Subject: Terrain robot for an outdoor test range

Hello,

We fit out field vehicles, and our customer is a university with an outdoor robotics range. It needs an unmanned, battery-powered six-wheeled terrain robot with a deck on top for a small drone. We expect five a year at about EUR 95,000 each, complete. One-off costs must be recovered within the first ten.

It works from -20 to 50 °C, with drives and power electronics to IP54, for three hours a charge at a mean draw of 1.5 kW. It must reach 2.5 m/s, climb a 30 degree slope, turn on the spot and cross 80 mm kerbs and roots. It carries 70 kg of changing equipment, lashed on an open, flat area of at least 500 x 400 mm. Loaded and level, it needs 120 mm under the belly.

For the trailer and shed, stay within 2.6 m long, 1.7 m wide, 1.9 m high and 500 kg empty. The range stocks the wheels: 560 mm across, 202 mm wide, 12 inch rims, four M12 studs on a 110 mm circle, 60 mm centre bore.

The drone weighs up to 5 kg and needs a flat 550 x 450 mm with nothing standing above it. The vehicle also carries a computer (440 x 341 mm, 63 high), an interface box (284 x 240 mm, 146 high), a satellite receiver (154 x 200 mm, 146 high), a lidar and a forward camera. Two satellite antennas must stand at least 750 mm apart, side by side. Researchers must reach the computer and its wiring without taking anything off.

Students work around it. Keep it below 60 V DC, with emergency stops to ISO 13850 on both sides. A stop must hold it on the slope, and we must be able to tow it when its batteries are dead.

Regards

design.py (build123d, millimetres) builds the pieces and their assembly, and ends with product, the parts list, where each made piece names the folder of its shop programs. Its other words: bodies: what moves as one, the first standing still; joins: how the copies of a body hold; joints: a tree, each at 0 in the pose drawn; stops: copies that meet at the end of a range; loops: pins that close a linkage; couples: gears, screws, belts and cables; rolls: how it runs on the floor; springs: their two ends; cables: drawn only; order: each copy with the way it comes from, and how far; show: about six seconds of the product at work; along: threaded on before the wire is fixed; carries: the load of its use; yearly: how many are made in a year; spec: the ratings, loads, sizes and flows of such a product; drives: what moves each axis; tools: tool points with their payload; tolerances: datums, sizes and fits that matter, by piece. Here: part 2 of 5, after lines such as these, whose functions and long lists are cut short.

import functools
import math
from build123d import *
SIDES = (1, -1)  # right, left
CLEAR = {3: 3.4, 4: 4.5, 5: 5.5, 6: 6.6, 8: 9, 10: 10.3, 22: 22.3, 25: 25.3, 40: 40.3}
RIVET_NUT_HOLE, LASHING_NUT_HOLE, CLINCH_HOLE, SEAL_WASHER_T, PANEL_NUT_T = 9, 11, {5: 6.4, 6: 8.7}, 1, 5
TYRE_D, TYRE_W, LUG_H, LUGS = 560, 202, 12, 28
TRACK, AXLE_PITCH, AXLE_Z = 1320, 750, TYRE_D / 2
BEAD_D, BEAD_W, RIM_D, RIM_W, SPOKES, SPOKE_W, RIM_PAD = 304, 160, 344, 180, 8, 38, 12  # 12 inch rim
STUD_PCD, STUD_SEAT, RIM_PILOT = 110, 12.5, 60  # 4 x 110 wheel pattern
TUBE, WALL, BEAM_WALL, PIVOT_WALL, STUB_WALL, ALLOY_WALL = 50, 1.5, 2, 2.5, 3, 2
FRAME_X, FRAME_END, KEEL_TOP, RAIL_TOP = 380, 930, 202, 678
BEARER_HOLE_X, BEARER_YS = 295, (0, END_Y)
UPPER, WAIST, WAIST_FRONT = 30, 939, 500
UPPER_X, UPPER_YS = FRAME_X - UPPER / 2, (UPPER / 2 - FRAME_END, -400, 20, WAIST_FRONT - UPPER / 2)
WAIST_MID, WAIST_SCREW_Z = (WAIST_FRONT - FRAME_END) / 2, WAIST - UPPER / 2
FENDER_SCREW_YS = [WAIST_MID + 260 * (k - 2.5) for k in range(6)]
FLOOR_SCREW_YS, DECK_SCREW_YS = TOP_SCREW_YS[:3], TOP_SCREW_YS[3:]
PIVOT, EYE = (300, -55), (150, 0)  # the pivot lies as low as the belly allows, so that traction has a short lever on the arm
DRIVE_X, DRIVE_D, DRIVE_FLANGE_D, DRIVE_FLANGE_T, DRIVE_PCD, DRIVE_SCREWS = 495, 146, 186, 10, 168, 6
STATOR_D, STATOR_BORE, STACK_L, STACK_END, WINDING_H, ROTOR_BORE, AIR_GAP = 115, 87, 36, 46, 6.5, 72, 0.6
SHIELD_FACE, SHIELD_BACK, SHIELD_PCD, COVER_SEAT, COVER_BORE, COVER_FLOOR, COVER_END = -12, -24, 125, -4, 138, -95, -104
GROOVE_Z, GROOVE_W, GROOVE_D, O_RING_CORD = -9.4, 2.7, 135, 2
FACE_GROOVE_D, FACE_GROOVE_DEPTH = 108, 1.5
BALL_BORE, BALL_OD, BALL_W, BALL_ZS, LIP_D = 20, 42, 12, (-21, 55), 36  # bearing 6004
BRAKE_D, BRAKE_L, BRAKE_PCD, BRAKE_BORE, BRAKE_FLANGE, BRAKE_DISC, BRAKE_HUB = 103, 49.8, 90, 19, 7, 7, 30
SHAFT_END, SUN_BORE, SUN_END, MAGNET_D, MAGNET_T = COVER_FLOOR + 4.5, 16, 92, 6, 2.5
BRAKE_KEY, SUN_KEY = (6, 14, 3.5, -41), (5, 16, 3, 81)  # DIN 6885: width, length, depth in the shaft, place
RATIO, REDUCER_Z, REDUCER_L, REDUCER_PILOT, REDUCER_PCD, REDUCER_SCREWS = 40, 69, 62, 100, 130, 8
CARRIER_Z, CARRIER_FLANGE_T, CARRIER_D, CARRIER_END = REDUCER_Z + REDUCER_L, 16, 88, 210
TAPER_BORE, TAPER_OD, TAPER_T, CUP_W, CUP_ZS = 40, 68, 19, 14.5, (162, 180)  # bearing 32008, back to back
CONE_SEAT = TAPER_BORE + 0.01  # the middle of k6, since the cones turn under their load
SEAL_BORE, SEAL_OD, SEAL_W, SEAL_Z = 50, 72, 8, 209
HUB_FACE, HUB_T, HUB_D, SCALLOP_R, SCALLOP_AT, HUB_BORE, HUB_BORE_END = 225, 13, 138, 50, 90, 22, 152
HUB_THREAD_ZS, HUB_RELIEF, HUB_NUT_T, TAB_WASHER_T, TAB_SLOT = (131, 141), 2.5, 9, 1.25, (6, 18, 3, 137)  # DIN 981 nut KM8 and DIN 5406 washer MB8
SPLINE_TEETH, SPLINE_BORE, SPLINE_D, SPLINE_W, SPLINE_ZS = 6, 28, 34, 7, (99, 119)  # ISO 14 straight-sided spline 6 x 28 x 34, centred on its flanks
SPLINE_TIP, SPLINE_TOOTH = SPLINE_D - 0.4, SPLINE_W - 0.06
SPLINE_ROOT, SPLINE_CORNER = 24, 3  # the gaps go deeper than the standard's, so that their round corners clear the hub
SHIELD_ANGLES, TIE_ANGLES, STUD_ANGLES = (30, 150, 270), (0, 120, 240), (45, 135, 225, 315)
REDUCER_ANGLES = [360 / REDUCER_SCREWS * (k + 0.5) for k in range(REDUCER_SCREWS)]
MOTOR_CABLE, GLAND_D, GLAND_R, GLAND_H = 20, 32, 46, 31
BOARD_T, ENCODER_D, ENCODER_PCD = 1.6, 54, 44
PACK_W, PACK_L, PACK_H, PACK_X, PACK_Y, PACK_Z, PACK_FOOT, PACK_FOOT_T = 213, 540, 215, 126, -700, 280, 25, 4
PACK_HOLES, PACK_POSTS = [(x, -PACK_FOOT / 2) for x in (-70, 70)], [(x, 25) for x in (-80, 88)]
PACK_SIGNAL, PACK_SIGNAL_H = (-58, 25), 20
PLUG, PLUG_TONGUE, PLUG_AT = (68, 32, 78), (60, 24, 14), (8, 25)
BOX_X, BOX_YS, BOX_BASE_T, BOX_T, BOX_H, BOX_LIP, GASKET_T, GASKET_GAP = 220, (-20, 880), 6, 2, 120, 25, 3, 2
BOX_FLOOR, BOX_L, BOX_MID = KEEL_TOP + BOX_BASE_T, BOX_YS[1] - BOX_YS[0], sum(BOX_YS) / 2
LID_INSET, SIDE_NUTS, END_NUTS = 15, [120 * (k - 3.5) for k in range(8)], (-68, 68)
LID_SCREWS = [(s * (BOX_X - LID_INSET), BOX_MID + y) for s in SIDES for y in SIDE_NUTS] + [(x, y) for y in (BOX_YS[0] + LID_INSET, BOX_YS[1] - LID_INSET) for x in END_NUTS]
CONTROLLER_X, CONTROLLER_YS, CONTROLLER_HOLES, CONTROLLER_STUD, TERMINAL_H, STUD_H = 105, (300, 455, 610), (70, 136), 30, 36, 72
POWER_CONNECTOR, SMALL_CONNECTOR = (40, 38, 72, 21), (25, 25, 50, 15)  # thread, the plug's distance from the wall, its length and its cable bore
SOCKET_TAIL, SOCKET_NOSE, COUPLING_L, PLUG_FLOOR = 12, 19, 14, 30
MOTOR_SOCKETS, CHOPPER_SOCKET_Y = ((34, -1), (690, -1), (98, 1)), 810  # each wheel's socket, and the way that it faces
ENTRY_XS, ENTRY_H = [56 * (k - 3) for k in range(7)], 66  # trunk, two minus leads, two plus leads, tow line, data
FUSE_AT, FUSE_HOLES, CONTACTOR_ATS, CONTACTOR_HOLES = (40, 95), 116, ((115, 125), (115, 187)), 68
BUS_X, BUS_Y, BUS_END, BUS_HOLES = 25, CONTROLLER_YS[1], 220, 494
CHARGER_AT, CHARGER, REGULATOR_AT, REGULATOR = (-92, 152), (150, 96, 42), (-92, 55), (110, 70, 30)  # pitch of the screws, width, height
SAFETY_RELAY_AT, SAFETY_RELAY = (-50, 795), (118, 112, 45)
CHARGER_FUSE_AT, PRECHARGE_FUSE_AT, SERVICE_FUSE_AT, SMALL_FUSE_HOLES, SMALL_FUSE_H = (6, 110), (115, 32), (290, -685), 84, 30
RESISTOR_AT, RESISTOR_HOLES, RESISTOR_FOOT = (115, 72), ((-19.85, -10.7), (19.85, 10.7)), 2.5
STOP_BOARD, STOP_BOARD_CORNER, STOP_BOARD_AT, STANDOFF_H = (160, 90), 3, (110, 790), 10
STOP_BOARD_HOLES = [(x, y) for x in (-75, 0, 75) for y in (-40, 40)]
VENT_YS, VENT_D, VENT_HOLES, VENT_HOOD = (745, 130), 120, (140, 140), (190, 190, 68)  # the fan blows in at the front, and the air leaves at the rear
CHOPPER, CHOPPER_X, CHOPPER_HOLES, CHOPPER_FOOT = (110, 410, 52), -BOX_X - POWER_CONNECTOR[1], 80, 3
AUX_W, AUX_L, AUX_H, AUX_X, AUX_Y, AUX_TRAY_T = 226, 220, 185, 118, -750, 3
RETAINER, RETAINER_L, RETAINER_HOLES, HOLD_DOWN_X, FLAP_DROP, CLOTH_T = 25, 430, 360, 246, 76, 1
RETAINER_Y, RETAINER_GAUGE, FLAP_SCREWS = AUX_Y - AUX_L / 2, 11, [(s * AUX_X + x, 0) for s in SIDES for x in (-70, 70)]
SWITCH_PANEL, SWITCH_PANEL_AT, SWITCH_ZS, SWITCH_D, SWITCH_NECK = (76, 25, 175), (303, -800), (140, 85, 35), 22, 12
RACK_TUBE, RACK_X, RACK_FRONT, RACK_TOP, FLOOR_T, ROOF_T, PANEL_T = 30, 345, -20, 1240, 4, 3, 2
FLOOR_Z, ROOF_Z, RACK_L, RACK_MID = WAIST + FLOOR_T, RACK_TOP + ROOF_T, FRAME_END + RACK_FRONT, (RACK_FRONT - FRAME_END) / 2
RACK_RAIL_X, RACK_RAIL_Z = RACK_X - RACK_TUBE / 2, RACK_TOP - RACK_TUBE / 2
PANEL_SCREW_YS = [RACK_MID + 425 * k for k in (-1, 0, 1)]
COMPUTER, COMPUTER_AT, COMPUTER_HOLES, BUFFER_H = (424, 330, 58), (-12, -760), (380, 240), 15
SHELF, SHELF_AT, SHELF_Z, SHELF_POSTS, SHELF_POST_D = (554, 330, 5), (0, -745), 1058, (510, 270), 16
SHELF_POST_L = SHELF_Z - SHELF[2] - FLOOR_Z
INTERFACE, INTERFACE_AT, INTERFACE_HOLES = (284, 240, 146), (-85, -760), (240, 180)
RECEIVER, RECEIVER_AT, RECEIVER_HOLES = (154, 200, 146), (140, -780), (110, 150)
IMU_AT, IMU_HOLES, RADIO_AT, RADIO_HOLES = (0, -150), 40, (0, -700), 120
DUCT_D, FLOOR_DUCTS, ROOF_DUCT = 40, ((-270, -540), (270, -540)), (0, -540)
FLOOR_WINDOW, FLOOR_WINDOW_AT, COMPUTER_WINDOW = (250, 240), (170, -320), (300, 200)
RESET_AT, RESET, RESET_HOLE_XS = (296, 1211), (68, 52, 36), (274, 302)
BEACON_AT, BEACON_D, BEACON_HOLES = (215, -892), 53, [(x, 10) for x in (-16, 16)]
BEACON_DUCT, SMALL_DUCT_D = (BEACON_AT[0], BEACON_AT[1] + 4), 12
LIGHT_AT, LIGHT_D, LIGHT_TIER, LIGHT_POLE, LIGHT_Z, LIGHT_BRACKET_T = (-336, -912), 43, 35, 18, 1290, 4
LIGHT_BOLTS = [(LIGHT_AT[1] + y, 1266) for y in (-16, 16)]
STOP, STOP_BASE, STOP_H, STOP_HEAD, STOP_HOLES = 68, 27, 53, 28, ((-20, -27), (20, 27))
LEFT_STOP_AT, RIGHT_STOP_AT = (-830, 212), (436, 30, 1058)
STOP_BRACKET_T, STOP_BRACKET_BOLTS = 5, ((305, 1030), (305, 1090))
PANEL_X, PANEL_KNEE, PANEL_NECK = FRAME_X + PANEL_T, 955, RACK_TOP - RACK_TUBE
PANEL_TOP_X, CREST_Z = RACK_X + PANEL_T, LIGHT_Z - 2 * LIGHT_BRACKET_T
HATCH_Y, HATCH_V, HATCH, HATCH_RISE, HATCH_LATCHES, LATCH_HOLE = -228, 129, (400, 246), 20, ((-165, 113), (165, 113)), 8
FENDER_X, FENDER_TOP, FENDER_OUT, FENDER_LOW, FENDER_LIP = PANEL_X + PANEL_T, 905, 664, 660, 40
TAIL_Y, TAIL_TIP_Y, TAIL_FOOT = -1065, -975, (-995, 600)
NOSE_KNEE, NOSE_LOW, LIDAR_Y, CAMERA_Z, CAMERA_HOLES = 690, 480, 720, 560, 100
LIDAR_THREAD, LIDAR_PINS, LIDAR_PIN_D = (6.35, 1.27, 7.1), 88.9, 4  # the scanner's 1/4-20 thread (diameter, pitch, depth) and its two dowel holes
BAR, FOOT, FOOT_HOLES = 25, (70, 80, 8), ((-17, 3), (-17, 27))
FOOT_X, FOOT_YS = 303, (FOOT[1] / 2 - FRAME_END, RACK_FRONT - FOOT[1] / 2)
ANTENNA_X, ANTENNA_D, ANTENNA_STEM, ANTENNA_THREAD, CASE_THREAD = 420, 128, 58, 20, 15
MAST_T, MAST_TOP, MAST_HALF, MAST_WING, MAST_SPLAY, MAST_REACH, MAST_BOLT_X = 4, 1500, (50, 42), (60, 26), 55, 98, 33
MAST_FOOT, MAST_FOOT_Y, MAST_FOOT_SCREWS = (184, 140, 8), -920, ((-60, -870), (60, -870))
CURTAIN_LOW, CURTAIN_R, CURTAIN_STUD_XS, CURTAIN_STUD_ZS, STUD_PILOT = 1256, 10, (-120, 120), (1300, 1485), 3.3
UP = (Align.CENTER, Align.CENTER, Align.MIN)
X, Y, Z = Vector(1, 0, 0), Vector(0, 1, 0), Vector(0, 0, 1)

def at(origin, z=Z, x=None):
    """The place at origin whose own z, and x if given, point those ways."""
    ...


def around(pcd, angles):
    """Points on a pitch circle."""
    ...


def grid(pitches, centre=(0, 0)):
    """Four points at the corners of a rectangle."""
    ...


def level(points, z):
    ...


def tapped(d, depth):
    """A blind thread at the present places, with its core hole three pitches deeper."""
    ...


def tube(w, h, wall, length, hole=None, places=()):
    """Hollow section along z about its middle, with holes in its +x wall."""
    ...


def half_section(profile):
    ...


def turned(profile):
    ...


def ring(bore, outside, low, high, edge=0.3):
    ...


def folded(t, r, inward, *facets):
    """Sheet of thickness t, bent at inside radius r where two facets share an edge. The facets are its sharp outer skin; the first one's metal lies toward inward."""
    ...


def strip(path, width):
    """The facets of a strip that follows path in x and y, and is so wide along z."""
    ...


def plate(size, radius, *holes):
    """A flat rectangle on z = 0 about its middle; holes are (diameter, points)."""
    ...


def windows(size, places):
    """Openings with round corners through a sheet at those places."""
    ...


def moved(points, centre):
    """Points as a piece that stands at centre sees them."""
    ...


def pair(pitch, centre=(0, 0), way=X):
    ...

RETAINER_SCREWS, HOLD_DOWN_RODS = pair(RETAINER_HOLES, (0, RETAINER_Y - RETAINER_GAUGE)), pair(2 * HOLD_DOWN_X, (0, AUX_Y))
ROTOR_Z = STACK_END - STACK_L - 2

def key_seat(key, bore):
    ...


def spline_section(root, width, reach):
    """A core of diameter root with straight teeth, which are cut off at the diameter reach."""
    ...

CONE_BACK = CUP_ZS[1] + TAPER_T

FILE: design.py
HUB_SHAFT = [(0, SPLINE_ZS[0]), (SPLINE_TIP, SPLINE_ZS[0], 1), (SPLINE_TIP, HUB_THREAD_ZS[0], 1), (TAPER_BORE, HUB_THREAD_ZS[0], 1), (TAPER_BORE, HUB_THREAD_ZS[1]), (37.5, HUB_THREAD_ZS[1]),
             (37.5, HUB_THREAD_ZS[1] + HUB_RELIEF), (CONE_SEAT, HUB_THREAD_ZS[1] + HUB_RELIEF), (CONE_SEAT, CONE_BACK, 0.7), (SEAL_BORE, CONE_BACK, 1), (SEAL_BORE, HUB_FACE - HUB_T, 1.5), (HUB_D, HUB_FACE - HUB_T, 0.5), (HUB_D, HUB_FACE, 0.5),
             (RIM_PILOT - 0.1, HUB_FACE, 0.6), (RIM_PILOT - 0.1, HUB_FACE + 8, 1), (HUB_BORE, HUB_FACE + 8), (HUB_BORE, HUB_BORE_END), (0, HUB_BORE_END - 4)]


def make_hub_shaft():
    with BuildPart() as hub:
        revolve(half_section(HUB_SHAFT), Axis.Z)
        with BuildSketch(Plane.XY.offset(SPLINE_ZS[0])) as gaps:
            Circle(SPLINE_D)
            add(spline_section(SPLINE_ROOT, SPLINE_TOOTH, SPLINE_D + 2), mode=Mode.SUBTRACT)
            fillet([v for v in gaps.vertices() if math.hypot(v.X, v.Y) < SPLINE_BORE / 2 and abs(v.Y) > 1], SPLINE_CORNER)
        extrude(amount=SPLINE_ZS[1] - SPLINE_ZS[0], mode=Mode.SUBTRACT)
        with Locations((0, 0, HUB_FACE)):
            with PolarLocations(SCALLOP_AT, 4):
                Hole(SCALLOP_R, HUB_T + 1)
            with Locations(*around(STUD_PCD, STUD_ANGLES)):
                Hole(STUD_SEAT / 2, HUB_T + 1)
        with BuildSketch(Plane(key_seat(TAB_SLOT, TAPER_BORE))):
            SlotOverall(TAB_SLOT[1], TAB_SLOT[0])
        extrude(amount=TAB_SLOT[2] + 1, mode=Mode.SUBTRACT)
    return hub.part


def make_stator_stack():
    with BuildPart() as stack:
        add(ring(STATOR_BORE, STATOR_D, STACK_END - STACK_L, STACK_END, 0.4))
        with Locations((0, 0, STACK_END - STACK_L / 2)), PolarLocations(STATOR_BORE / 2, 12):
            Box(2.4, 1.6, STACK_L, mode=Mode.SUBTRACT)  # slot mouths between the teeth
    return stack.part


def make_stator_windings():
    with BuildPart() as windings:
        for low in (STACK_END - STACK_L - WINDING_H, STACK_END):
            add(ring(STATOR_BORE + 2.6, STATOR_D - 5.6, low, low + WINDING_H, 1.5))
    return windings.part


def make_motor_rotor():
    with BuildPart() as rotor:
        add(ring(ROTOR_BORE, STATOR_BORE - 2 * AIR_GAP, ROTOR_Z, STACK_END + 2, 0.4))
        with Locations((0, 0, STACK_END - STACK_L / 2)), PolarLocations(STATOR_BORE / 2 - AIR_GAP, 10):
            Box(7, 0.8, STACK_L + 4, mode=Mode.SUBTRACT)  # between the magnets
    return rotor.part


def ball_track(play):
    """The ball row's outline, which runs in the outer ring's groove."""
    return [(d + play, z) for d, z in ((31, 0), (31, 2.5), (35, 4.5), (35, BALL_W - 4.5), (31, BALL_W - 2.5), (31, BALL_W))]


def make_ball_bearing_inner_ring():
    return turned([(BALL_BORE, 0, 0.5), *ball_track(0), (BALL_BORE, BALL_W, 0.5)])


def make_ball_bearing_outer_ring():
    return turned([(BALL_OD, 0, 0.5), *ball_track(0.1), (BALL_OD, BALL_W, 0.5)])


def make_preload_spring():
    return ring(LIP_D - 1, BALL_OD - 1, 0, 1, 0.2)


def make_brake_body():
    """Flange, armature and coil, from the mounting face."""
    with BuildPart() as body:
        add(ring(BRAKE_HUB + 1, BRAKE_D, 0, BRAKE_FLANGE))
        add(ring(BRAKE_HUB + 1, BRAKE_D, BRAKE_FLANGE + BRAKE_DISC + 0.2, BRAKE_L, 1))
        with Locations(*around(BRAKE_PCD, [-a for a in SHIELD_ANGLES])):
            Cylinder(4.5, BRAKE_L / 2, align=UP)
            Hole(2.65)
    return body.part


def keyway(key, bore, low, high):
    with Locations((0, 0, low)):
        Box(key[0] + 0.04, bore / 2 + key[0] - key[2] + 0.3, high - low, align=(Align.CENTER, Align.MIN, Align.MIN), mode=Mode.SUBTRACT)


def make_brake_disc():
    low, high = SHIELD_BACK - BRAKE_FLANGE - 20, SHIELD_BACK - BRAKE_FLANGE - 0.1
    with BuildPart() as disc:
        revolve(half_section([(BRAKE_BORE, low, 0.3), (BRAKE_HUB, low), (BRAKE_HUB, high - BRAKE_DISC), (79, high - BRAKE_DISC), (79, high), (BRAKE_BORE, high, 0.3)]), Axis.Z)
        keyway(BRAKE_KEY, BRAKE_BORE, low, high)
    return disc.part


def make_encoder_magnet():
    return turned([(0, 0), (MAGNET_D, 0, 0.2), (MAGNET_D, MAGNET_T, 0.2), (0, MAGNET_T)])


def make_encoder_board():
    with BuildPart() as board:
        Cylinder(ENCODER_D / 2, BOARD_T, align=UP)
        with Locations(*around(ENCODER_PCD, SHIELD_ANGLES)):
            Hole(1.6)
    return board.part


def make_reducer_case():
    with BuildPart() as case:
        revolve(half_section([(30, REDUCER_Z + 3.2), (REDUCER_PILOT, REDUCER_Z + 3.2), (REDUCER_PILOT, REDUCER_Z, 0.6), (DRIVE_D, REDUCER_Z, 0.5), (DRIVE_D, CARRIER_Z, 0.5), (REDUCER_PILOT, CARRIER_Z, 0.6),
                              (REDUCER_PILOT, CARRIER_Z - 3.2), (56.2, CARRIER_Z - 3.2), (56.2, CARRIER_Z - 8), (108, CARRIER_Z - 8), (108, REDUCER_Z + 7), (30, REDUCER_Z + 7)]), Axis.Z)
        with Locations(*level(around(REDUCER_PCD, REDUCER_ANGLES), REDUCER_Z)):
            Hole(CLEAR[6] / 2)
    return case.part


def make_reducer_sun():
    with BuildPart() as sun:
        revolve(half_section([(SUN_BORE, REDUCER_Z + 3, 0.5), (29.8, REDUCER_Z + 3), (29.8, REDUCER_Z + 7), (25, REDUCER_Z + 7), (25, SUN_END + 1), (SUN_BORE, SUN_END + 1)]), Axis.Z)
        keyway(SUN_KEY, SUN_BORE, REDUCER_Z + 3, SUN_END + 1)
    return sun.part


def make_reducer_output():
    """Both planet stages at their pitch circles, and the splined output."""
    with BuildPart() as output:
        revolve(half_section([(0, SUN_END + 2), (100, SUN_END + 2), (100, SUN_END + 6), (40, SUN_END + 6), (40, CARRIER_Z - 15), (100, CARRIER_Z - 15), (100, CARRIER_Z - 8.5), (56, CARRIER_Z - 8.5), (56, CARRIER_Z - 4), (0, CARRIER_Z - 4)]), Axis.Z)
        with Locations((0, 0, REDUCER_Z + 7.5)), PolarLocations(33.25, 3):
            Cylinder(20.5, SUN_END - REDUCER_Z - 5, align=UP)
        with Locations((0, 0, SUN_END + 5)), PolarLocations(31, 3):
            Cylinder(22.8, CARRIER_Z - SUN_END - 19, align=UP)
        with BuildSketch(Plane.XY.offset(SPLINE_ZS[0] - 1)):
            add(spline_section(SPLINE_BORE, SPLINE_W + 0.04, SPLINE_D))
        extrude(amount=REDUCER_L, mode=Mode.SUBTRACT)
        with Locations((0, 0, SPLINE_ZS[1] - 1)):
            Cylinder(SPLINE_D / 2 + 0.5, REDUCER_L, align=UP, mode=Mode.SUBTRACT)
    return output.part


def make_taper_cup():
    return turned([(57.2, 0), (TAPER_OD, 0, 0.8), (TAPER_OD, CUP_W), (64.3, CUP_W)])


def make_taper_cone():
    """Inner ring and roller set, its back at z = 19."""
    return turned([(TAPER_BORE, 0, 0.3), (48, 0), (48, 2), (57.6, 2), (64.2, CUP_W), (54, CUP_W + 2), (54, TAPER_T), (TAPER_BORE, TAPER_T, 0.8)])


def make_hub_seal():
    return turned([(SEAL_OD, 0, 0.6), (SEAL_OD, SEAL_W, 0.6), (66, SEAL_W), (66, 2.2), (55, 2.2), (55, 7.5), (53.6, 7.5), (SEAL_BORE, 5.8), (53, 2.2), (SEAL_BORE, 0.8), (SEAL_BORE, 0.3), (53.5, 0)])


def make_hub_nut():
    with BuildPart() as nut:
        revolve(half_section([(TAPER_BORE, 0, 0.5), (58, 0, 0.5), (58, HUB_NUT_T - 3), (50, HUB_NUT_T), (TAPER_BORE, HUB_NUT_T, 0.5)]), Axis.Z)
        with PolarLocations(29, 4):
            Box(5, 6, HUB_NUT_T, align=UP, mode=Mode.SUBTRACT)
    return nut.part


def make_tab_washer():
    """Its tongue lies in the shaft's slot, and one tab is bent into the nut; the spare tabs are left off"""
    with BuildPart() as washer:
        with BuildSketch():
            Circle(25)
            Rectangle(28.2, 5.6, align=(Align.MIN, Align.CENTER))
            Circle(TAPER_BORE / 2 + 0.1, mode=Mode.SUBTRACT)
            with Locations((0, -TAPER_BORE / 2)):
                Rectangle(TAB_SLOT[0] - 0.2, 5)
        extrude(amount=TAB_WASHER_T)
        with Locations((28.2 - TAB_WASHER_T / 2, 0)):
            Box(TAB_WASHER_T, 5.6, 5, align=UP)
    return washer.part


def o_ring(bore):
    with BuildPart() as seal:
        Torus((bore + O_RING_CORD) / 2, O_RING_CORD / 2)
    return seal.part


def make_cover_o_ring():
    return o_ring(GROOVE_D)


def make_reducer_o_ring():
    return o_ring(FACE_GROOVE_D)


def make_seal_washer():
    return ring(5.1, 9, 0, SEAL_WASHER_T, 0.1)


def make_cable_gland():
    with BuildPart() as gland:
        revolve(half_section([(21, -8), (GLAND_D, -8, 0.7), (GLAND_D, 0), (35, 0), (35, GLAND_H, 4.5), (21, GLAND_H)]), Axis.Z)
        for low, high in ((0, 7.4), (9, 20)):
            with BuildSketch(Plane.XY.offset(low)):
                RegularPolygon(18, 6, major_radius=False)
                Circle(GLAND_D / 2, mode=Mode.SUBTRACT)
            extrude(amount=high - low)
    return gland.part


# ---------------------------------------------------------------- wheel, about its middle plane

WHEEL_Z = TRACK / 2 - DRIVE_X
RIM_FACE, STUD_L = HUB_FACE - WHEEL_Z, 40


def make_tyre():
    r, w, seat, lip = TYRE_D / 2, TYRE_W / 2, BEAD_D / 2, RIM_D / 2 + 0.5
    crown, shoulder = r - LUG_H, (r - 38, w - 7)
    across = lambda points: [(x, -z) for x, z in reversed(points)] + points
    with BuildPart() as facet:
        with BuildSketch(Plane.XZ):
            Polygon((lip, -w), (r + 9, -w), (r + 9, 8), (r - 11, 82), (r - 34, w - 2), (lip, w - 2), align=None)
        extrude(amount=w, both=True)
    with BuildPart() as lug:
        with BuildSketch(Plane.YZ.offset(lip)):
            Polygon((32, -3), (2, 18), (8, 36), (-22, 66), (-26, w), (16, w), (19, 72), (49, 50), (44, 24), (58, 9), align=None)
        extrude(amount=r)
        Cylinder(r, 2 * TYRE_W, mode=Mode.INTERSECT)
        for angle in (-1, 6):
            add(facet.part.rotate(Axis.Z, angle), mode=Mode.INTERSECT)
        revolve(half_section([(0, -w), (2 * crown - 10, -w), (2 * crown - 10, 43), (2 * crown - 28, 77), (2 * r - 72, 87), (2 * r - 68, w), (0, w)]), Axis.Z, mode=Mode.SUBTRACT)
    with BuildPart() as tyre:
        with BuildSketch(Plane.XZ):
            with BuildLine():
                Polyline(*across([(crown, 44), (crown - 10, 79), shoulder]))
                Polyline(*across([(crown - 9, 43), (crown - 18, 74), (r - 41, w - 15)]))
                for s in SIDES:
                    ThreePointArc((shoulder[0], s * shoulder[1]), (215, s * w), (lip, s * RIM_W / 2))
                    Polyline((lip, s * RIM_W / 2), (lip, s * BEAD_W / 2), (seat, s * BEAD_W / 2), (seat, s * (BEAD_W / 2 - 14)), (lip, s * (BEAD_W / 2 - 10)))
                    ThreePointArc((lip, s * (BEAD_W / 2 - 10)), (215, s * (w - 9)), (r - 41, s * (w - 15)))
            make_face()
        revolve(axis=Axis.Z)
        with PolarLocations(0, LUGS):
            add([lug.part, lug.part.mirror(Plane.XY).rotate(Axis.Z, 180 / LUGS)])
    return tyre.part


def make_rim():
    w, bead = RIM_W / 2, BEAD_W / 2
    with BuildPart() as rim:
        revolve(half_section([(RIM_D, -w, 2), (RIM_D, -bead), (BEAD_D, -bead), (BEAD_D, 5), (BEAD_D - 34, 18), (BEAD_D - 34, 45), (BEAD_D, 58), (BEAD_D, bead), (RIM_D, bead), (RIM_D, w, 2), (RIM_D - 16, w), (BEAD_D - 10, bead),
                              (BEAD_D - 10, 61), (BEAD_D - 44, 48), (BEAD_D - 44, 15), (BEAD_D - 10, 2), (BEAD_D - 10, -bead), (RIM_D - 16, -w)]), Axis.Z)
        revolve(half_section([(RIM_PILOT, RIM_FACE, 1), (146, RIM_FACE), (146, RIM_FACE + RIM_PAD), (68, RIM_FACE + RIM_PAD), (62, w - 4, 3), (0, w - 2), (0, w - 6), (54, w - 8), (RIM_PILOT, RIM_FACE + 10)]), Axis.Z)
        with BuildPart(mode=Mode.PRIVATE) as spoke:
            with BuildSketch(Plane.XZ):
                Polygon((68, RIM_FACE + 1), (150, bead - 14), (150, bead + 2), (165, w - 5), (165, w + 1), (135, w + 1), (68, RIM_FACE + RIM_PAD), align=None)
            extrude(amount=SPOKE_W / 2, both=True)
        with PolarLocations(0, SPOKES, 180 / SPOKES):
            add(spoke.part)
        with Locations(*level(around(STUD_PCD, STUD_ANGLES), RIM_FACE + RIM_PAD)):
            Hole(6.5, RIM_PAD + 1)
            Cylinder(14.5, 20, align=UP, mode=Mode.SUBTRACT)
    return rim.part


def make_wheel_stud():
    return turned([(0, -4), (19, -4, 1), (19, 0), (STUD_SEAT, 0), (STUD_SEAT, HUB_T - 2), (12, HUB_T - 1), (12, STUD_L, 1), (0, STUD_L)])


def make_wheel_nut():
    with BuildPart() as nut:
        with BuildSketch():
            RegularPolygon(9, 6, major_radius=False)
        extrude(amount=12)
        revolve(half_section([(0, 0), (26, 0), (26, 1.8), (17, 3.8), (0, 3.8)]), Axis.Z)
        Hole(6)
    return nut.part


# ---------------------------------------------------------------- batteries and drive box

def make_battery_pack():
    """Its origin is the foot of the panel that faces the rear."""
    with BuildPart() as pack:
        Box(PACK_W, PACK_L, PACK_H, align=(Align.CENTER, Align.MIN, Align.MIN))
        fillet(pack.edges().filter_by(Axis.Y).group_by(Axis.Z)[-1], 5)
        with Locations((0, PACK_L / 2, 0)):
            Box(PACK_W, PACK_L + 2 * PACK_FOOT, PACK_FOOT_T, align=UP)
        with Locations(*PACK_HOLES):
            Hole(CLEAR[6] / 2)
        with Locations(*level(PACK_POSTS, PACK_H)):
            Cylinder(9, 20, align=UP)
        with Locations((*PACK_SIGNAL, PACK_H)):
            Cylinder(7, PACK_SIGNAL_H, align=UP)  # data plug
        with Locations((*PLUG_AT, PACK_H - PLUG_TONGUE[2])):
            add(plate(PLUG_TONGUE, 3), mode=Mode.SUBTRACT)
        with BuildSketch(Plane.XZ):
            with Locations((-66, 88)):
                RectangleRounded(50, 122, 14)  # handle
                RectangleRounded(30, 102, 7, mode=Mode.SUBTRACT)
            with Locations((-14, 143), (-14, 112), (-54, 174)):
                Circle(9)  # buttons
            with Locations((54, 82)):
                Circle(23)  # charging socket
                Circle(15, mode=Mode.SUBTRACT)
            with Locations((2, 194)):
                Circle(6)
        extrude(amount=9)
    return pack.part


def make_battery_display():
    with BuildPart() as display:
        with BuildSketch(Plane.XZ):
            with Locations((48, 157)):
                RectangleRounded(82, 42, 4)
        extrude(amount=4)
    return display.part


def make_battery_plug():
    with BuildPart() as plug:
        add(plate(PLUG, 4))
        with Locations((0, 0, -PLUG_TONGUE[2])):
            add(plate(PLUG_TONGUE, 3))
        with Locations((0, -PLUG[1] / 2, 42)), GridLocations(28, 0, 2, 1):
            Box(18, 4, 50, mode=Mode.SUBTRACT)
        with Locations((0, 0, PLUG[2])):
            add(plate((18, 14, 8), 3))  # latch
    return plug.part


AUX_POSTS = pair(150, (0, AUX_L / 2 - 30))


def make_service_battery():
    with BuildPart() as battery:
        add(plate((AUX_W, AUX_L, AUX_H), 6))
        with BuildSketch(Plane.XY.offset(AUX_H - 55)):
            Rectangle(AUX_W, AUX_L)
            RectangleRounded(AUX_W - 3, AUX_L - 3, 5, mode=Mode.SUBTRACT)
        extrude(amount=2, mode=Mode.SUBTRACT)  # the lid's seam
        with Locations(*level(AUX_POSTS, AUX_H)):
            Cylinder(8, 14, align=UP)
    return battery.part


def make_battery_retainer():
    """An angle along z, its heel on the axis."""
    with BuildPart() as angle:
        with BuildSketch():
            Polygon((0, 0), (RETAINER, 0), (RETAINER, 3), (3, 3), (3, RETAINER), (0, RETAINER), align=None)
        extrude(amount=RETAINER_L / 2, both=True)
        with Locations(*[at((RETAINER_GAUGE, 0, x), Y) for x, _ in RETAINER_SCREWS]):
            Hole(CLEAR[6] / 2, 4)
    return angle.part


HOLD_DOWN = (2 * HOLD_DOWN_X + 24, 30, 8)


def make_hold_down_bar():
    return plate(HOLD_DOWN, 4, (CLEAR[6], pair(2 * HOLD_DOWN_X)), (5, FLAP_SCREWS))


def make_battery_flap():
    """Canvas over a battery's open side; its origin lies on the hold-down bar, its x runs forward."""
    rear = -AUX_L / 2 - 12
    with BuildPart() as flap:
        add(folded(CLOTH_T, CURTAIN_R, -Y, *strip([(25, CLOTH_T), (rear, CLOTH_T), (rear - 6, -FLAP_DROP)], 2 * AUX_X - 1)))
        with Locations(*[at((0, 0, x - AUX_X), Y) for x, _ in FLAP_SCREWS[:2]]):
            Hole(CLEAR[5] / 2, 2 * CLOTH_T)
    return flap.part


def panel_unit(d, length):
    """A switch or socket: its shoulder lies on z = 0 behind the panel, and its threaded neck stands through."""
    return turned([(0, -length), (d, -length, 2), (d, 0, 1), (SWITCH_D, 0), (SWITCH_D, SWITCH_NECK, 1), (14, SWITCH_NECK), (14, 2), (0, 2)])


def make_switch_key():
    with BuildPart() as key:
        revolve(half_section([(0, 2), (13.9, 2), (13.9, SWITCH_NECK + 4, 1), (0, SWITCH_NECK + 4)]), Axis.Z)
        with BuildSketch(Plane.XZ):
            with Locations((0, SWITCH_NECK + 14)):
                RectangleRounded(20, 24, 5)
        extrude(amount=2, both=True)
    return key.part


CONTROLLERS = [(s * CONTROLLER_X, y) for s in SIDES for y in CONTROLLER_YS]
CONTROLLER_SCREWS = [p for centre in CONTROLLERS for p in grid(CONTROLLER_HOLES, centre)]
POWER_SCREWS = [*pair(FUSE_HOLES, FUSE_AT, Y), *[p for c in CONTACTOR_ATS for p in pair(CONTACTOR_HOLES, c)], *grid((2 * BUS_X, BUS_HOLES), (0, BUS_Y)), *pair(CHARGER[0], CHARGER_AT),
                *pair(REGULATOR[0], REGULATOR_AT), *pair(SMALL_FUSE_HOLES, CHARGER_FUSE_AT, Y), *pair(SMALL_FUSE_HOLES, PRECHARGE_FUSE_AT)]
RELAY_SCREWS, VENTS = pair(SAFETY_RELAY[0], SAFETY_RELAY_AT), [(0, y) for y in VENT_YS]
VENT_SCREWS = [p for centre in VENTS for p in grid(VENT_HOLES, centre)]
RESISTOR_SCREWS = [(RESISTOR_AT[0] + x, RESISTOR_AT[1] + y) for x, y in RESISTOR_HOLES]
STANDOFFS, BOX_SCREWS = [(STOP_BOARD_AT[0] + x, STOP_BOARD_AT[1] + y) for x, y in STOP_BOARD_HOLES], [(s * BEARER_HOLE_X, y) for s in SIDES for y in BEARER_YS]
BASE_AT, UNIT_FOOT = (0, BOX_MID + 15), 5


def make_box_base():
    """The controllers' heat spreader; the screws' thread lock seals its through threads."""
    with BuildPart() as base:
        with BuildSketch() as outline:
            Rectangle(2 * BOX_X + 10, BOX_L + 50)
            with Locations(*moved([(0, y - 5) for y in BEARER_YS], BASE_AT)):
                Rectangle(2 * BEARER_HOLE_X + 24, 40)
            fillet(outline.vertices(), 2)
            for d, points in ((CLEAR[6], BOX_SCREWS), (5, CONTROLLER_SCREWS + POWER_SCREWS + RELAY_SCREWS), (3, STANDOFFS + RESISTOR_SCREWS)):
                with Locations(*moved(points, BASE_AT)):
                    Circle(d / 2, mode=Mode.SUBTRACT)
        extrude(amount=BOX_BASE_T)
    return base.part


def box_wall(length, lip_length, nuts, connector=None, height=0, places=()):
    """Its outer face lies on x = 0, y is up; the lip turns toward -x. An end wall's ears fill the corners under the sides' lips, and the welds close its reliefs."""
    half, lip, under = length / 2, lip_length / 2, BOX_H - BOX_T
    edge = [(0, BOX_H, -lip), (0, BOX_H, lip)]
    ear = [(BOX_H - 6, lip), (BOX_H - 6, lip + 2), (under, lip + 2), (under, half - BOX_T), (under - BOX_T, half)] * (lip < half) + [(0, half)]
    with BuildPart() as wall:
        add(folded(BOX_T, BOX_T, -X, edge + [(0, y, z) for y, z in ear] + [(0, y, -z) for y, z in reversed(ear)], edge + [(-BOX_LIP, BOX_H, lip), (-BOX_LIP, BOX_H, -lip)]))
        for z in places:
            with Locations(at((0, height, z), X)):
                Hole(CLEAR[connector[0]] / 2, 2 * BOX_T)
        with Locations(*[at((-LID_INSET, BOX_H, z), Y) for z in nuts]):
            Hole(CLINCH_HOLE[5] / 2, 2 * BOX_T)
    return wall.part


def make_box_side_right():
    return box_wall(BOX_L, BOX_L, SIDE_NUTS, POWER_CONNECTOR, TERMINAL_H, [BOX_MID - y for y, _ in MOTOR_SOCKETS])


def make_box_side_left():
    return box_wall(BOX_L, BOX_L, SIDE_NUTS, POWER_CONNECTOR, TERMINAL_H, [y - BOX_MID for y, _ in MOTOR_SOCKETS] + [CHOPPER_SOCKET_Y - BOX_MID])


def make_box_rear():
    return box_wall(2 * (BOX_X - BOX_T), 2 * (BOX_X - BOX_LIP) - 1, END_NUTS, SMALL_CONNECTOR, ENTRY_H, ENTRY_XS)


def make_box_front():
    return box_wall(2 * (BOX_X - BOX_T), 2 * (BOX_X - BOX_LIP) - 1, END_NUTS)


def make_box_gasket():
    """Closed-cell foam. The lid's nuts stand in its holes, and stop the lid when it is squeezed by a third."""
    with BuildPart() as gasket:
        add(plate((2 * BOX_X - 8, BOX_L - 8, GASKET_T), 3, (9, moved(LID_SCREWS, (0, BOX_MID)))))
        Box(2 * (BOX_X - BOX_LIP), BOX_L - 2 * BOX_LIP, 4 * GASKET_T, mode=Mode.SUBTRACT)
    return gasket.part


def make_box_lid():
    return plate((2 * BOX_X + 4, BOX_L + 4, BOX_T), 4, (CLEAR[5], moved(LID_SCREWS + VENT_SCREWS, (0, BOX_MID))), (VENT_D, moved(VENTS, (0, BOX_MID))))


def make_box_vent():
    """Air passes under the hood's skirt and over the collar; the filter mat is left off"""
    w, _, h = VENT_HOOD
    with BuildPart() as vent:
        with Locations((0, 0, 22)):
            add(plate((w, w, h - 22), 14))
            add(plate((w - 5, w - 5, h - 24.5), 11.5), mode=Mode.SUBTRACT)
        add(plate((w - 30, w - 30, 3), 10, (VENT_D + 2, [(0, 0)])))
        add(ring(VENT_D, VENT_D + 5, 0, 42))
        with Locations(*grid(VENT_HOLES)):
            Cylinder(6, h, align=UP)
            Hole(2.5, CASE_THREAD)
    return vent.part


def make_box_fan():
    with BuildPart() as fan:
        add(make_box_vent())
        Cylinder(24, 38, align=UP)
        with PolarLocations(0, 2, 0, 180):
            Box(VENT_D + 2, 6, 4, align=UP)
        with Locations((0, 0, 22)), PolarLocations(38, 5):
            Box(38, 30, 2, rotation=(35, 0, 0))
    return fan.part


def socket_mouth(connector):
    """Where the plug seats on its socket."""
    return at((0, connector[0] / 2 + SOCKET_NOSE, connector[1]), Y, X)


def wall_socket(connector):
    """Keyed and angled: its flange seals on the wall at z = 0, and its mouth faces +y."""
    d, reach, _, _ = connector
    with BuildPart() as socket:
        with Locations((0, 0, reach)):
            Box(d + 2, d + 2, d + 2)
        fillet(socket.edges().filter_by(Axis.Y), d / 4)
        revolve(half_section([(0, -SOCKET_TAIL), (d, -SOCKET_TAIL, 1), (d, 5), (d - 4, 5), (d - 4, reach), (0, reach)]), Axis.Z)
        with BuildSketch():
            RegularPolygon(d / 2 + 3, 6, major_radius=False)
        extrude(amount=5)
        with Locations(socket_mouth(connector)):
            add(turned([(0, -SOCKET_NOSE), (d, -SOCKET_NOSE), (d, 0, 1), (0, 0)]))
    return socket.part


def cable_plug(connector):
    """With its coupling nut and cable clamp; the contacts are left off"""
    d, _, length, bore = connector
    return turned([(0, 0), (d, 0), (d, -COUPLING_L, 0.5), (d + 9, -COUPLING_L, 1), (d + 9, 10, 1), (d + 2, 10), (d + 2, length - 18, 1), (bore + 10, length - 18), (bore + 10, length, 2), (bore, length, 1),
                   (bore, PLUG_FLOOR), (0, PLUG_FLOOR)])


def make_motor_controller():
    """The motor's terminals face +x, and the supply's studs stand at -x."""
    with BuildPart() as controller:
        add(plate((90, 150, UNIT_FOOT), 4, (CLEAR[5], grid(CONTROLLER_HOLES))))
        Box(80, 120, 52, align=UP)
        with Locations((10, 0, 52)), GridLocations(9, 0, 7, 1):
            Box(3, 110, 12, align=UP)  # fins, along the air's way
        with Locations((47, 0, TERMINAL_H)):
            Box(14, 30, 32)
        with Locations(*level(pair(2 * CONTROLLER_STUD, (-CONTROLLER_STUD, 0), Y), 52)):
            Cylinder(3, STUD_H - 52, align=UP)
    return controller.part


def make_main_fuse():
    with BuildPart() as fuse:
        add(plate((36, FUSE_HOLES + 14, UNIT_FOOT), 4, (CLEAR[5], pair(FUSE_HOLES, way=Y))))
        Box(34, 96, STUD_H - 20, align=UP)
        with Locations(*level(pair(70, way=Y), STUD_H - 20)):
            Cylinder(5, 20, align=UP)
        with Locations((0, 0, STUD_H - 20)):
            Box(22, 44, 8, align=UP)
    return fuse.part


def make_small_fuse():
    with BuildPart() as fuse:
        add(plate((28, SMALL_FUSE_HOLES + 14, UNIT_FOOT), 4, (CLEAR[5], pair(SMALL_FUSE_HOLES, way=Y))))
        Box(26, 66, SMALL_FUSE_H - 10, align=UP)
        with Locations(*level(pair(30, way=Y), SMALL_FUSE_H - 10)):
            Cylinder(4, 10, align=UP)
    return fuse.part


def make_precharge_resistor():
    with BuildPart() as resistor:
        add(plate((49, 28, RESISTOR_FOOT), 1, (3.2, RESISTOR_HOLES)))
        Box(49, 14.2, 14.8, align=UP)
        with Locations(at((0, 0, 7), X)):
            Cylinder(1.5, 72)
    return resistor.part


def make_contactor():
    with BuildPart() as contactor:
        add(plate((CONTACTOR_HOLES + 14, 22, UNIT_FOOT), 6, (CLEAR[5], pair(CONTACTOR_HOLES))))
        Cylinder(27, STUD_H - 16, align=UP)
        with Locations(*level(pair(28), STUD_H - 16)):
            Cylinder(4, 16, align=UP)
    return contactor.part


BUS_TAPS = [y - BUS_Y for y in CONTROLLER_YS]


def bus_bar(studs, fuses=()):
    with BuildPart() as bar:
        add(plate((26, BUS_HOLES + 14, UNIT_FOOT), 4, (CLEAR[5], pair(BUS_HOLES, way=Y))))
        with GridLocations(0, BUS_END, 1, 3):
            Box(22, 28, STUD_H - 36, align=UP)  # insulators
        with Locations((0, 0, STUD_H - 36)):
            Box(24, BUS_HOLES - 22, 10, align=UP)
        with Locations(*[(0, y, STUD_H - 26) for y in (-BUS_END, *studs, *fuses)]):
            Cylinder(4, 26, align=UP)
        for y in fuses:
            with Locations((0, y, STUD_H - 26)):
                Box(20, 22, 12, align=UP)
    return bar.part


def make_bus_bar():
    return bus_bar([*BUS_TAPS, BUS_END])


def make_fuse_bar():
    return bus_bar((), [y + s * CONTROLLER_STUD for y in BUS_TAPS for s in SIDES] + [BUS_END])


def footed_unit(holes, width, height, fins=0):
    with BuildPart() as case:
        add(plate((holes + 14, width, UNIT_FOOT), 4, (CLEAR[5], pair(holes))))
        Box(holes - 18, width, height, align=UP)
        if fins:
            with Locations((0, 0, height)), GridLocations(14, 0, fins, 1):
                Box(3, width, 10, align=UP)
    return case.part


def make_converter():
    return footed_unit(*CHARGER, 9)


def make_regulator():
    return footed_unit(*REGULATOR, 7)


def make_safety_relay():
    return footed_unit(*SAFETY_RELAY)


CHOPPER_SPAN = AXLE_PITCH - 2 * EYE[0]

def make_braking_resistor():
    """With its chopper. It bridges the middle and front shock beams, out of reach and in free air."""
    with BuildPart() as resistor:
        add(plate((CHOPPER[0], CHOPPER_SPAN + 24, CHOPPER_FOOT), 4, (8, grid((CHOPPER_HOLES, CHOPPER_SPAN)))))
        Box(*CHOPPER, align=UP)
        with Locations((0, 0, CHOPPER[2])), GridLocations(13, 0, 9, 1):
            Box(3, CHOPPER[1], 14, align=UP)
    return resistor.part


def make_stop_board():
    return plate((*STOP_BOARD, BOARD_T), STOP_BOARD_CORNER, (3.2, STOP_BOARD_HOLES))


# ---------------------------------------------------------------- rack

FLOOR_SCREWS = [(s * UPPER_X, y) for s in SIDES for y in FLOOR_SCREW_YS]
COMPUTER_FEET, SHELF_FEET, IMU_SCREWS = grid(COMPUTER_HOLES, COMPUTER_AT), grid(SHELF_POSTS, SHELF_AT), pair(IMU_HOLES, IMU_AT)
UNIT_SCREWS = grid(INTERFACE_HOLES, INTERFACE_AT) + grid(RECEIVER_HOLES, RECEIVER_AT)
FEET = [at((s * FOOT_X, y, ROOF_Z), Z, s * X) if s * way > 0 else at((s * FOOT_X, y, ROOF_Z + FOOT[2]), -Z, s * X) for s in SIDES for y, way in zip(FOOT_YS, (1, -1))]
FOOT_SCREWS = [((foot * Pos(hole)).position.X, (foot * Pos(hole)).position.Y) for foot in FEET for hole in FOOT_HOLES] + list(MAST_FOOT_SCREWS)
ROOF_SCREWS = pair(RADIO_HOLES, RADIO_AT) + [(BEACON_AT[0] + x, BEACON_AT[1] + y) for x, y in BEACON_HOLES]
REAR_RAIL_XS = (-MAST_BOLT_X, MAST_BOLT_X, *RESET_HOLE_XS)
RACK_AT, UPRIGHT_L = (0, RACK_MID), RACK_TOP - RACK_TUBE - FLOOR_Z


def make_rack_floor():
    holes, (x, y) = ((CLEAR[6], FLOOR_SCREWS + COMPUTER_FEET + SHELF_FEET), (CLEAR[5], IMU_SCREWS), (DUCT_D, FLOOR_DUCTS)), FLOOR_WINDOW_AT
    with BuildPart() as floor:
        add(plate((2 * FRAME_X - 4, RACK_L, FLOOR_T), 4, *[(d, moved(points, RACK_AT)) for d, points in holes]))
        windows(FLOOR_WINDOW, [Pos(s * x, y - RACK_MID) for s in SIDES])
        windows(COMPUTER_WINDOW, [Pos(p) for p in moved([COMPUTER_AT], RACK_AT)])
    return floor.part


def make_rack_sill():
    return tube(RACK_TUBE, RACK_TUBE, ALLOY_WALL, 2 * RACK_X)


def make_rack_upright():
    return tube(RACK_TUBE, RACK_TUBE, ALLOY_WALL, UPRIGHT_L)


def make_rack_side_rail():
    return tube(RACK_TUBE, RACK_TUBE, ALLOY_WALL, RACK_L, RIVET_NUT_HOLE, [y - RACK_MID for y in PANEL_SCREW_YS])


def make_rack_cross_rail():
    return tube(RACK_TUBE, RACK_TUBE, ALLOY_WALL, 2 * (RACK_X - RACK_TUBE))


def make_rack_rear_rail():
    return tube(RACK_TUBE, RACK_TUBE, ALLOY_WALL, 2 * (RACK_X - RACK_TUBE), RIVET_NUT_HOLE, REAR_RAIL_XS)


def make_rack_roof():
    return plate((2 * RACK_X - 10, RACK_L, ROOF_T), 4, (CLEAR[6], moved(FOOT_SCREWS, RACK_AT)), (CLEAR[5], moved(ROOF_SCREWS, RACK_AT)), (DUCT_D, moved([ROOF_DUCT], RACK_AT)), (SMALL_DUCT_D, moved([BEACON_DUCT], RACK_AT)))


FRONT_AT, FRONT_DUCT = (0, (FLOOR_Z + RACK_TOP) / 2), (200, 1000)


def make_rack_front():
    """Its y is up, and it faces -z."""
    return plate((2 * RACK_X - 16, RACK_TOP - FLOOR_Z - 12, PANEL_T), 4, (CLEAR[5], moved(STOP_BRACKET_BOLTS, FRONT_AT)), (DUCT_D, moved([FRONT_DUCT], FRONT_AT)))


def make_instrument_shelf():
    return plate(SHELF, 6, (CLEAR[6], grid(SHELF_POSTS)), (CLEAR[5], moved(UNIT_SCREWS, SHELF_AT)), (170, moved([INTERFACE_AT], SHELF_AT)))


SHELF_POST, SHELF_THREAD = [(0, 0), (SHELF_POST_D, 0, 0.5), (SHELF_POST_D, SHELF_POST_L, 0.5), (0, SHELF_POST_L)], 14


def make_shelf_post():
    with BuildPart() as post:
        revolve(half_section(SHELF_POST), Axis.Z)
        with Locations((0, 0, 0), (0, 0, SHELF_POST_L)):
            tapped(6, SHELF_THREAD)
    return post.part


def sockets(face_y, d, depth, *points):
    """Round sockets on a panel that faces the rear."""
    with Locations(*[at((x, face_y, z), -Y) for x, z in points]):
        Cylinder(d / 2, depth, align=UP)
    with Locations(*[at((x, face_y - depth, z), -Y) for x, z in points]):
        Hole(0.3 * d, depth / 2)


def make_computer():
    w, length, h = COMPUTER
    with BuildPart() as computer:
        add(plate(COMPUTER, 10))
        chamfer(computer.faces().sort_by(Axis.Z)[-1].edges(), 5)
        add(plate((w + 16, length + 8, 5), 10))  # base flange
        with Locations((0, 15, h)), GridLocations(36, 0, 10, 1):
            Box(8, length - 80, 5, align=UP)  # cooling ribs
        with Locations(*[(s * x, 30 - length / 2, h) for s in SIDES for x in (122, 182)]):
            Cone(6, 4, 3, align=UP)  # the lid's screw heads
        with Locations((-38, 12 - length / 2, h)), GridLocations(50, 0, 3, 1):
            Cone(4, 3, 2, align=UP)
        with Locations((-34, -length / 2, 28)):
            Box(24, 2, 12, mode=Mode.SUBTRACT)  # status window
        with Locations(*[(x, -length / 2, 22) for x in (-168, 168)]):
            Box(42, 14, 36)  # latches
        with Locations((60, -length / 2, 32)):
            Box(116, 4, 20)  # port cover
        with Locations(*grid(COMPUTER_HOLES)):
            Hole(3, 12)
    return computer.part


def make_rubber_mount():
    with BuildPart() as mount:
        revolve(half_section([(6, 0), (20, 0), (20, BUFFER_H), (6, BUFFER_H), (6, BUFFER_H + 9, 0.6), (0, BUFFER_H + 9), (0, 8), (6, 8)]), Axis.Z)
    return mount.part


def make_interface_case():
    w, length, h = INTERFACE
    with BuildPart() as case:
        add(plate(INTERFACE, 3))
        with Locations((4, -length / 2, 20)):
            Box(w - 32, 12, h - 26, align=UP, mode=Mode.SUBTRACT)
        with Locations(*grid(INTERFACE_HOLES)):
            Hole(2.5, 10)
    return case.part


INTERFACE_FACE, INTERFACE_PORTS = -INTERFACE[1] / 2 - 2, [(x, z) for x in (52, 98) for z in (58, 112)]


def make_interface_panel():
    w, length, h = INTERFACE
    with BuildPart() as panel:
        with Locations((4, INTERFACE_FACE + 4, 21)):
            Box(w - 34, 8, h - 28, align=UP)
        with Locations((22, INTERFACE_FACE, 21)):
            Box(4, 8, h, align=UP, mode=Mode.SUBTRACT)  # seam between its two modules
        sockets(INTERFACE_FACE, 32, 16, *INTERFACE_PORTS, (-90, 48))
        sockets(INTERFACE_FACE, 18, 12, (-50, 54))
        sockets(INTERFACE_FACE, 9, 4, (-92, 130), (-30, 130))
    return panel.part


RECEIVER_PORTS = [(-52, z) for z in (44, 80, 118)]


def make_receiver():
    w, length, h = RECEIVER
    with BuildPart() as receiver:
        add(plate(RECEIVER, 6))
        with Locations(*[(x, -length / 2, 6) for x in (-24, -12, 26, 56)]):
            Box(4, 6, h - 12, align=UP, mode=Mode.SUBTRACT)
        sockets(-length / 2, 24, 16, *RECEIVER_PORTS)
        sockets(-length / 2, 12, 5, (2, 94), (40, 70))
        with Locations(*grid(RECEIVER_HOLES)):
            Hole(2.5, 10)
    return receiver.part


def small_unit(size, holes):
    with BuildPart() as unit:
        add(plate(size, 5))
        chamfer(unit.faces().sort_by(Axis.Z)[-1].edges(), 2)
        with Locations(*pair(holes)):
            Hole(2.5, 10)
    return unit.part


def make_inertial_unit():
    return small_unit((58, 45, 24), IMU_HOLES)


def make_radio():
    return small_unit((160, 110, 42), RADIO_HOLES)


def make_camera():
    with BuildPart() as camera:
        add(small_unit((175, 34, 36), CAMERA_HOLES))
        with Locations(*level(pair(120), 36)):
            Cylinder(11, 4, align=UP)
    return camera.part


def make_lidar():
    d, _, depth = LIDAR_THREAD
    with BuildPart() as lidar:
        revolve(half_section([(d, 0), (103, 0, 1), (103, 20), (99, 21), (99, 56), (103, 57), (103, 72, 4), (0, 72), (0, depth), (d, depth)]), Axis.Z)
        with Locations(*pair(LIDAR_PINS)):
            Hole(LIDAR_PIN_D / 2 + 0.05, 5.5)
    return lidar.part


def make_lidar_pin():
    """It keeps the scanner from turning on its screw; its head lies under the perch's top."""
    return turned([(0, -PANEL_T - 1), (7, -PANEL_T - 1, 0.3), (7, -PANEL_T), (LIDAR_PIN_D + 0.04, -PANEL_T), (LIDAR_PIN_D + 0.04, 0), (LIDAR_PIN_D, 0), (LIDAR_PIN_D, 5, 0.6), (0, 5)])


def make_lidar_screw():
    d = LIDAR_THREAD[0]
    with BuildPart() as screw:
        revolve(half_section([(0, -7.9), (d, -7.9, 0.6), (d, 0), (11.1, 0), (11.1, 0.8), (6, 3.35), (0, 3.35)]), Axis.Z)
        hex_socket(3.97, 3.35, 2.2)
    return screw.part


RESET_HOLES = [(x - RESET_AT[0], RACK_RAIL_Z - RESET_AT[1]) for x in RESET_HOLE_XS]


def make_reset_box():
    with BuildPart() as box:
        add(plate(RESET, 4))
        with Locations(*level(RESET_HOLES, RESET[2])):
            CounterBoreHole(CLEAR[6] / 2, 6, RESET[2] - 4)
    return box.part


def make_reset_button():
    return turned([(0, 0), (20, 0), (20, 4), (15, 4), (15, 9, 2), (0, 9)])


def make_beacon_base():
    with BuildPart() as base:
        Cylinder(BEACON_D / 2, 24, align=UP)
        with Locations(*BEACON_HOLES):
            Hole(2.5, CASE_THREAD)
        with Locations(*moved([BEACON_DUCT], BEACON_AT)):
            Hole(SMALL_DUCT_D / 2 + 0.5, 4)
    return base.part


def make_beacon_lens():
    with BuildPart() as lens:
        with Locations((0, 0, 24)):
            Cone(BEACON_D / 2 - 1, BEACON_D / 2 - 4, 46, align=UP)
        fillet(lens.edges().group_by(Axis.Z)[-1], 14)
    return lens.part


def make_stack_light_base():
    return turned([(6, 0), (26, 0), (26, 9), (LIGHT_D - 4, LIGHT_POLE - 1), (LIGHT_D - 4, LIGHT_POLE), (0, LIGHT_POLE), (0, CASE_THREAD), (6, CASE_THREAD)])


def make_stack_light_tier():
    return turned([(0, 0), (LIGHT_D - 4, 0), (LIGHT_D - 4, 3), (LIGHT_D, 3, 1), (LIGHT_D, LIGHT_TIER, 1), (0, LIGHT_TIER)])


def make_light_bracket():
    """It hooks over the side panel's crest, and reaches down to the rack's screw. Its origin is the heel; x runs inward, y up."""
    t = LIGHT_BRACKET_T
    reach, screw = LIGHT_AT[0] + PANEL_TOP_X + t, (PANEL_SCREW_YS[0], RACK_RAIL_Z)
    with BuildPart() as bracket:
        add(folded(t, t, X, *strip([(0, RACK_RAIL_Z - 11 - LIGHT_Z), (0, 0), (reach + 12, 0)], 52)))
        with Locations(at((reach, 0, 0), Y)):
            Hole(CLEAR[6] / 2, 2 * t)
        for d, points in ((CLEAR[5], LIGHT_BOLTS), (CLEAR[6], [screw])):
            with Locations(*[at((0, z - LIGHT_Z, LIGHT_AT[1] - y), X) for y, z in points]):
                Hole(d / 2, 2 * t)
    return bracket.part


STOP_FLOOR = 2.5


def make_stop_base():
    with BuildPart() as base:
        add(plate((STOP, STOP, STOP_BASE), 5, (SMALL_DUCT_D, [(0, 0)])))
        with Locations((0, 0, STOP_FLOOR)):
            add(plate((STOP - 5, STOP - 5, STOP_BASE), 3), mode=Mode.SUBTRACT)
        with Locations(*STOP_HOLES):
            Cylinder(5, CASE_THREAD + 3, align=UP)
            Hole(2, CASE_THREAD)
    return base.part


def make_stop_lid():
    with BuildPart() as lid:
        with Locations((0, 0, STOP_BASE)):
            add(plate((STOP, STOP, STOP_H - STOP_BASE), 5))
        chamfer(lid.faces().sort_by(Axis.Z)[-1].edges(), 3)
        with Locations((0, 0, STOP_BASE)):
            add(plate((STOP - 5, STOP - 5, STOP_H - STOP_BASE - 5), 3), mode=Mode.SUBTRACT)
        with Locations((0, 0, STOP_H)):
            Hole(11, 6)
    return lid.part


def make_stop_collar():
    return turned([(0, 12), (22, 12), (22, STOP_H), (26, STOP_H), (26, STOP_H + 4), (18, STOP_H + 5), (18, STOP_H + 13), (0, STOP_H + 13)])


def make_stop_head():
    return turned([(0, STOP_H + 13), (STOP_HEAD, STOP_H + 13, 1), (STOP_HEAD, STOP_H + 31, 3), (0, STOP_H + 31)])


RIGHT_STOP = at(RIGHT_STOP_AT, X, Y)


def make_stop_bracket():
    """In the vehicle's own axes, as are all the panels that follow."""
    (x, y, z), back = RIGHT_STOP_AT, RACK_FRONT + PANEL_T
    knee = [(x, back, z - 38), (x, back, z + 44)]
    with BuildPart() as bracket:
        add(folded(STOP_BRACKET_T, 1.5 * STOP_BRACKET_T, Y, knee + [(230, back, z + 44), (230, back, z - 38)], knee + [(x, y + 38, z + 44), (x, y + 38, z - 38)]))
        with BuildSketch(Plane.XZ.offset(-back)):
            Polygon((x - 70, z + 28), (x - 20, z + 28), (x - 70, z - 22), align=None)
            with Locations(*STOP_BRACKET_BOLTS):
                Circle(CLEAR[5] / 2)
        extrude(amount=STOP_BRACKET_T, dir=Y, mode=Mode.SUBTRACT)
        with Locations(RIGHT_STOP):
            Hole(SMALL_DUCT_D / 2, 2 * STOP_BRACKET_T)
            with Locations(*STOP_HOLES):
                Hole(CLEAR[4] / 2, 2 * STOP_BRACKET_T)
    return bracket.part


# ---------------------------------------------------------------- side panels, fenders and nose

def on_panel(s, y, v):
    """A place on the leaning part of a side panel, v up from its knee; z points out and y up."""
    up = Vector(s * (PANEL_TOP_X - PANEL_X), 0, PANEL_NECK - PANEL_KNEE).normalized()
    return at(Vector(s * PANEL_X, y, PANEL_KNEE) + up * v, (s * Y).cross(up), s * Y)


LEFT_STOP, HATCHES = on_panel(-1, *LEFT_STOP_AT), [on_panel(s, HATCH_Y, HATCH_V) for s in SIDES]


@functools.cache
def make_side_panel_right():
    front, rear, lean = RACK_FRONT - 5, -FRAME_END - 15, lambda z: PANEL_X + (PANEL_TOP_X - PANEL_X) * (z - PANEL_KNEE) / (PANEL_NECK - PANEL_KNEE)
    knee, neck = [(front, PANEL_KNEE), (TAIL_Y + 25, PANEL_KNEE)], [(rear, PANEL_NECK), (front, PANEL_NECK)]
    band = knee + [(TAIL_Y + 25, PANEL_KNEE - 4), (TAIL_Y, FENDER_TOP), TAIL_FOOT, (-880, TAIL_FOOT[1]), (-820, WAIST - 55), (WAIST_FRONT, WAIST - 55), (WAIST_FRONT, WAIST + 6), (front, WAIST + 6)]
    crest = neck + [(front, ROOF_Z + 4), (-865, ROOF_Z + 4), (-880, CREST_Z), (rear, CREST_Z)]
    with BuildPart() as panel:
        add(folded(PANEL_T, PANEL_T, -X, [(PANEL_X, y, z) for y, z in band], [(lean(z), y, z) for y, z in knee + [(TAIL_Y + 25, PANEL_KNEE + 4), (rear, 1130)] + neck], [(PANEL_TOP_X, y, z) for y, z in crest]))
        with Locations(*[at((PANEL_X, y, WAIST_SCREW_Z), X) for y in FENDER_SCREW_YS], *[at((PANEL_TOP_X, y, RACK_RAIL_Z), X) for y in PANEL_SCREW_YS]):
            Hole(CLEAR[6] / 2, 2 * PANEL_T)
        with Locations(HATCHES[0]), Locations(*HATCH_LATCHES):
            Hole(CLINCH_HOLE[5] / 2, 2 * PANEL_T)
        with BuildSketch(Plane(HATCHES[0])):
            RectangleRounded(HATCH[0] - 100, HATCH[1] - 90, 15)
            with Locations((-885 - HATCH_Y, -42)):
                RectangleRounded(80, 116, 8)  # hand hold
        extrude(amount=2 * PANEL_T, both=True, mode=Mode.SUBTRACT)
    return panel.part


def make_side_panel_left():
    with BuildPart() as panel:
        add(mirror(make_side_panel_right(), Plane.YZ, mode=Mode.PRIVATE))
        with Locations(LEFT_STOP):
            Hole(SMALL_DUCT_D / 2, 2 * PANEL_T)
            with Locations(*STOP_HOLES):
                Hole(CLEAR[4] / 2, 2 * PANEL_T)
        with Locations(*[at((-PANEL_TOP_X, y, z), X) for y, z in LIGHT_BOLTS]):
            Hole(CLEAR[5] / 2, 2 * PANEL_T)
    return panel.part
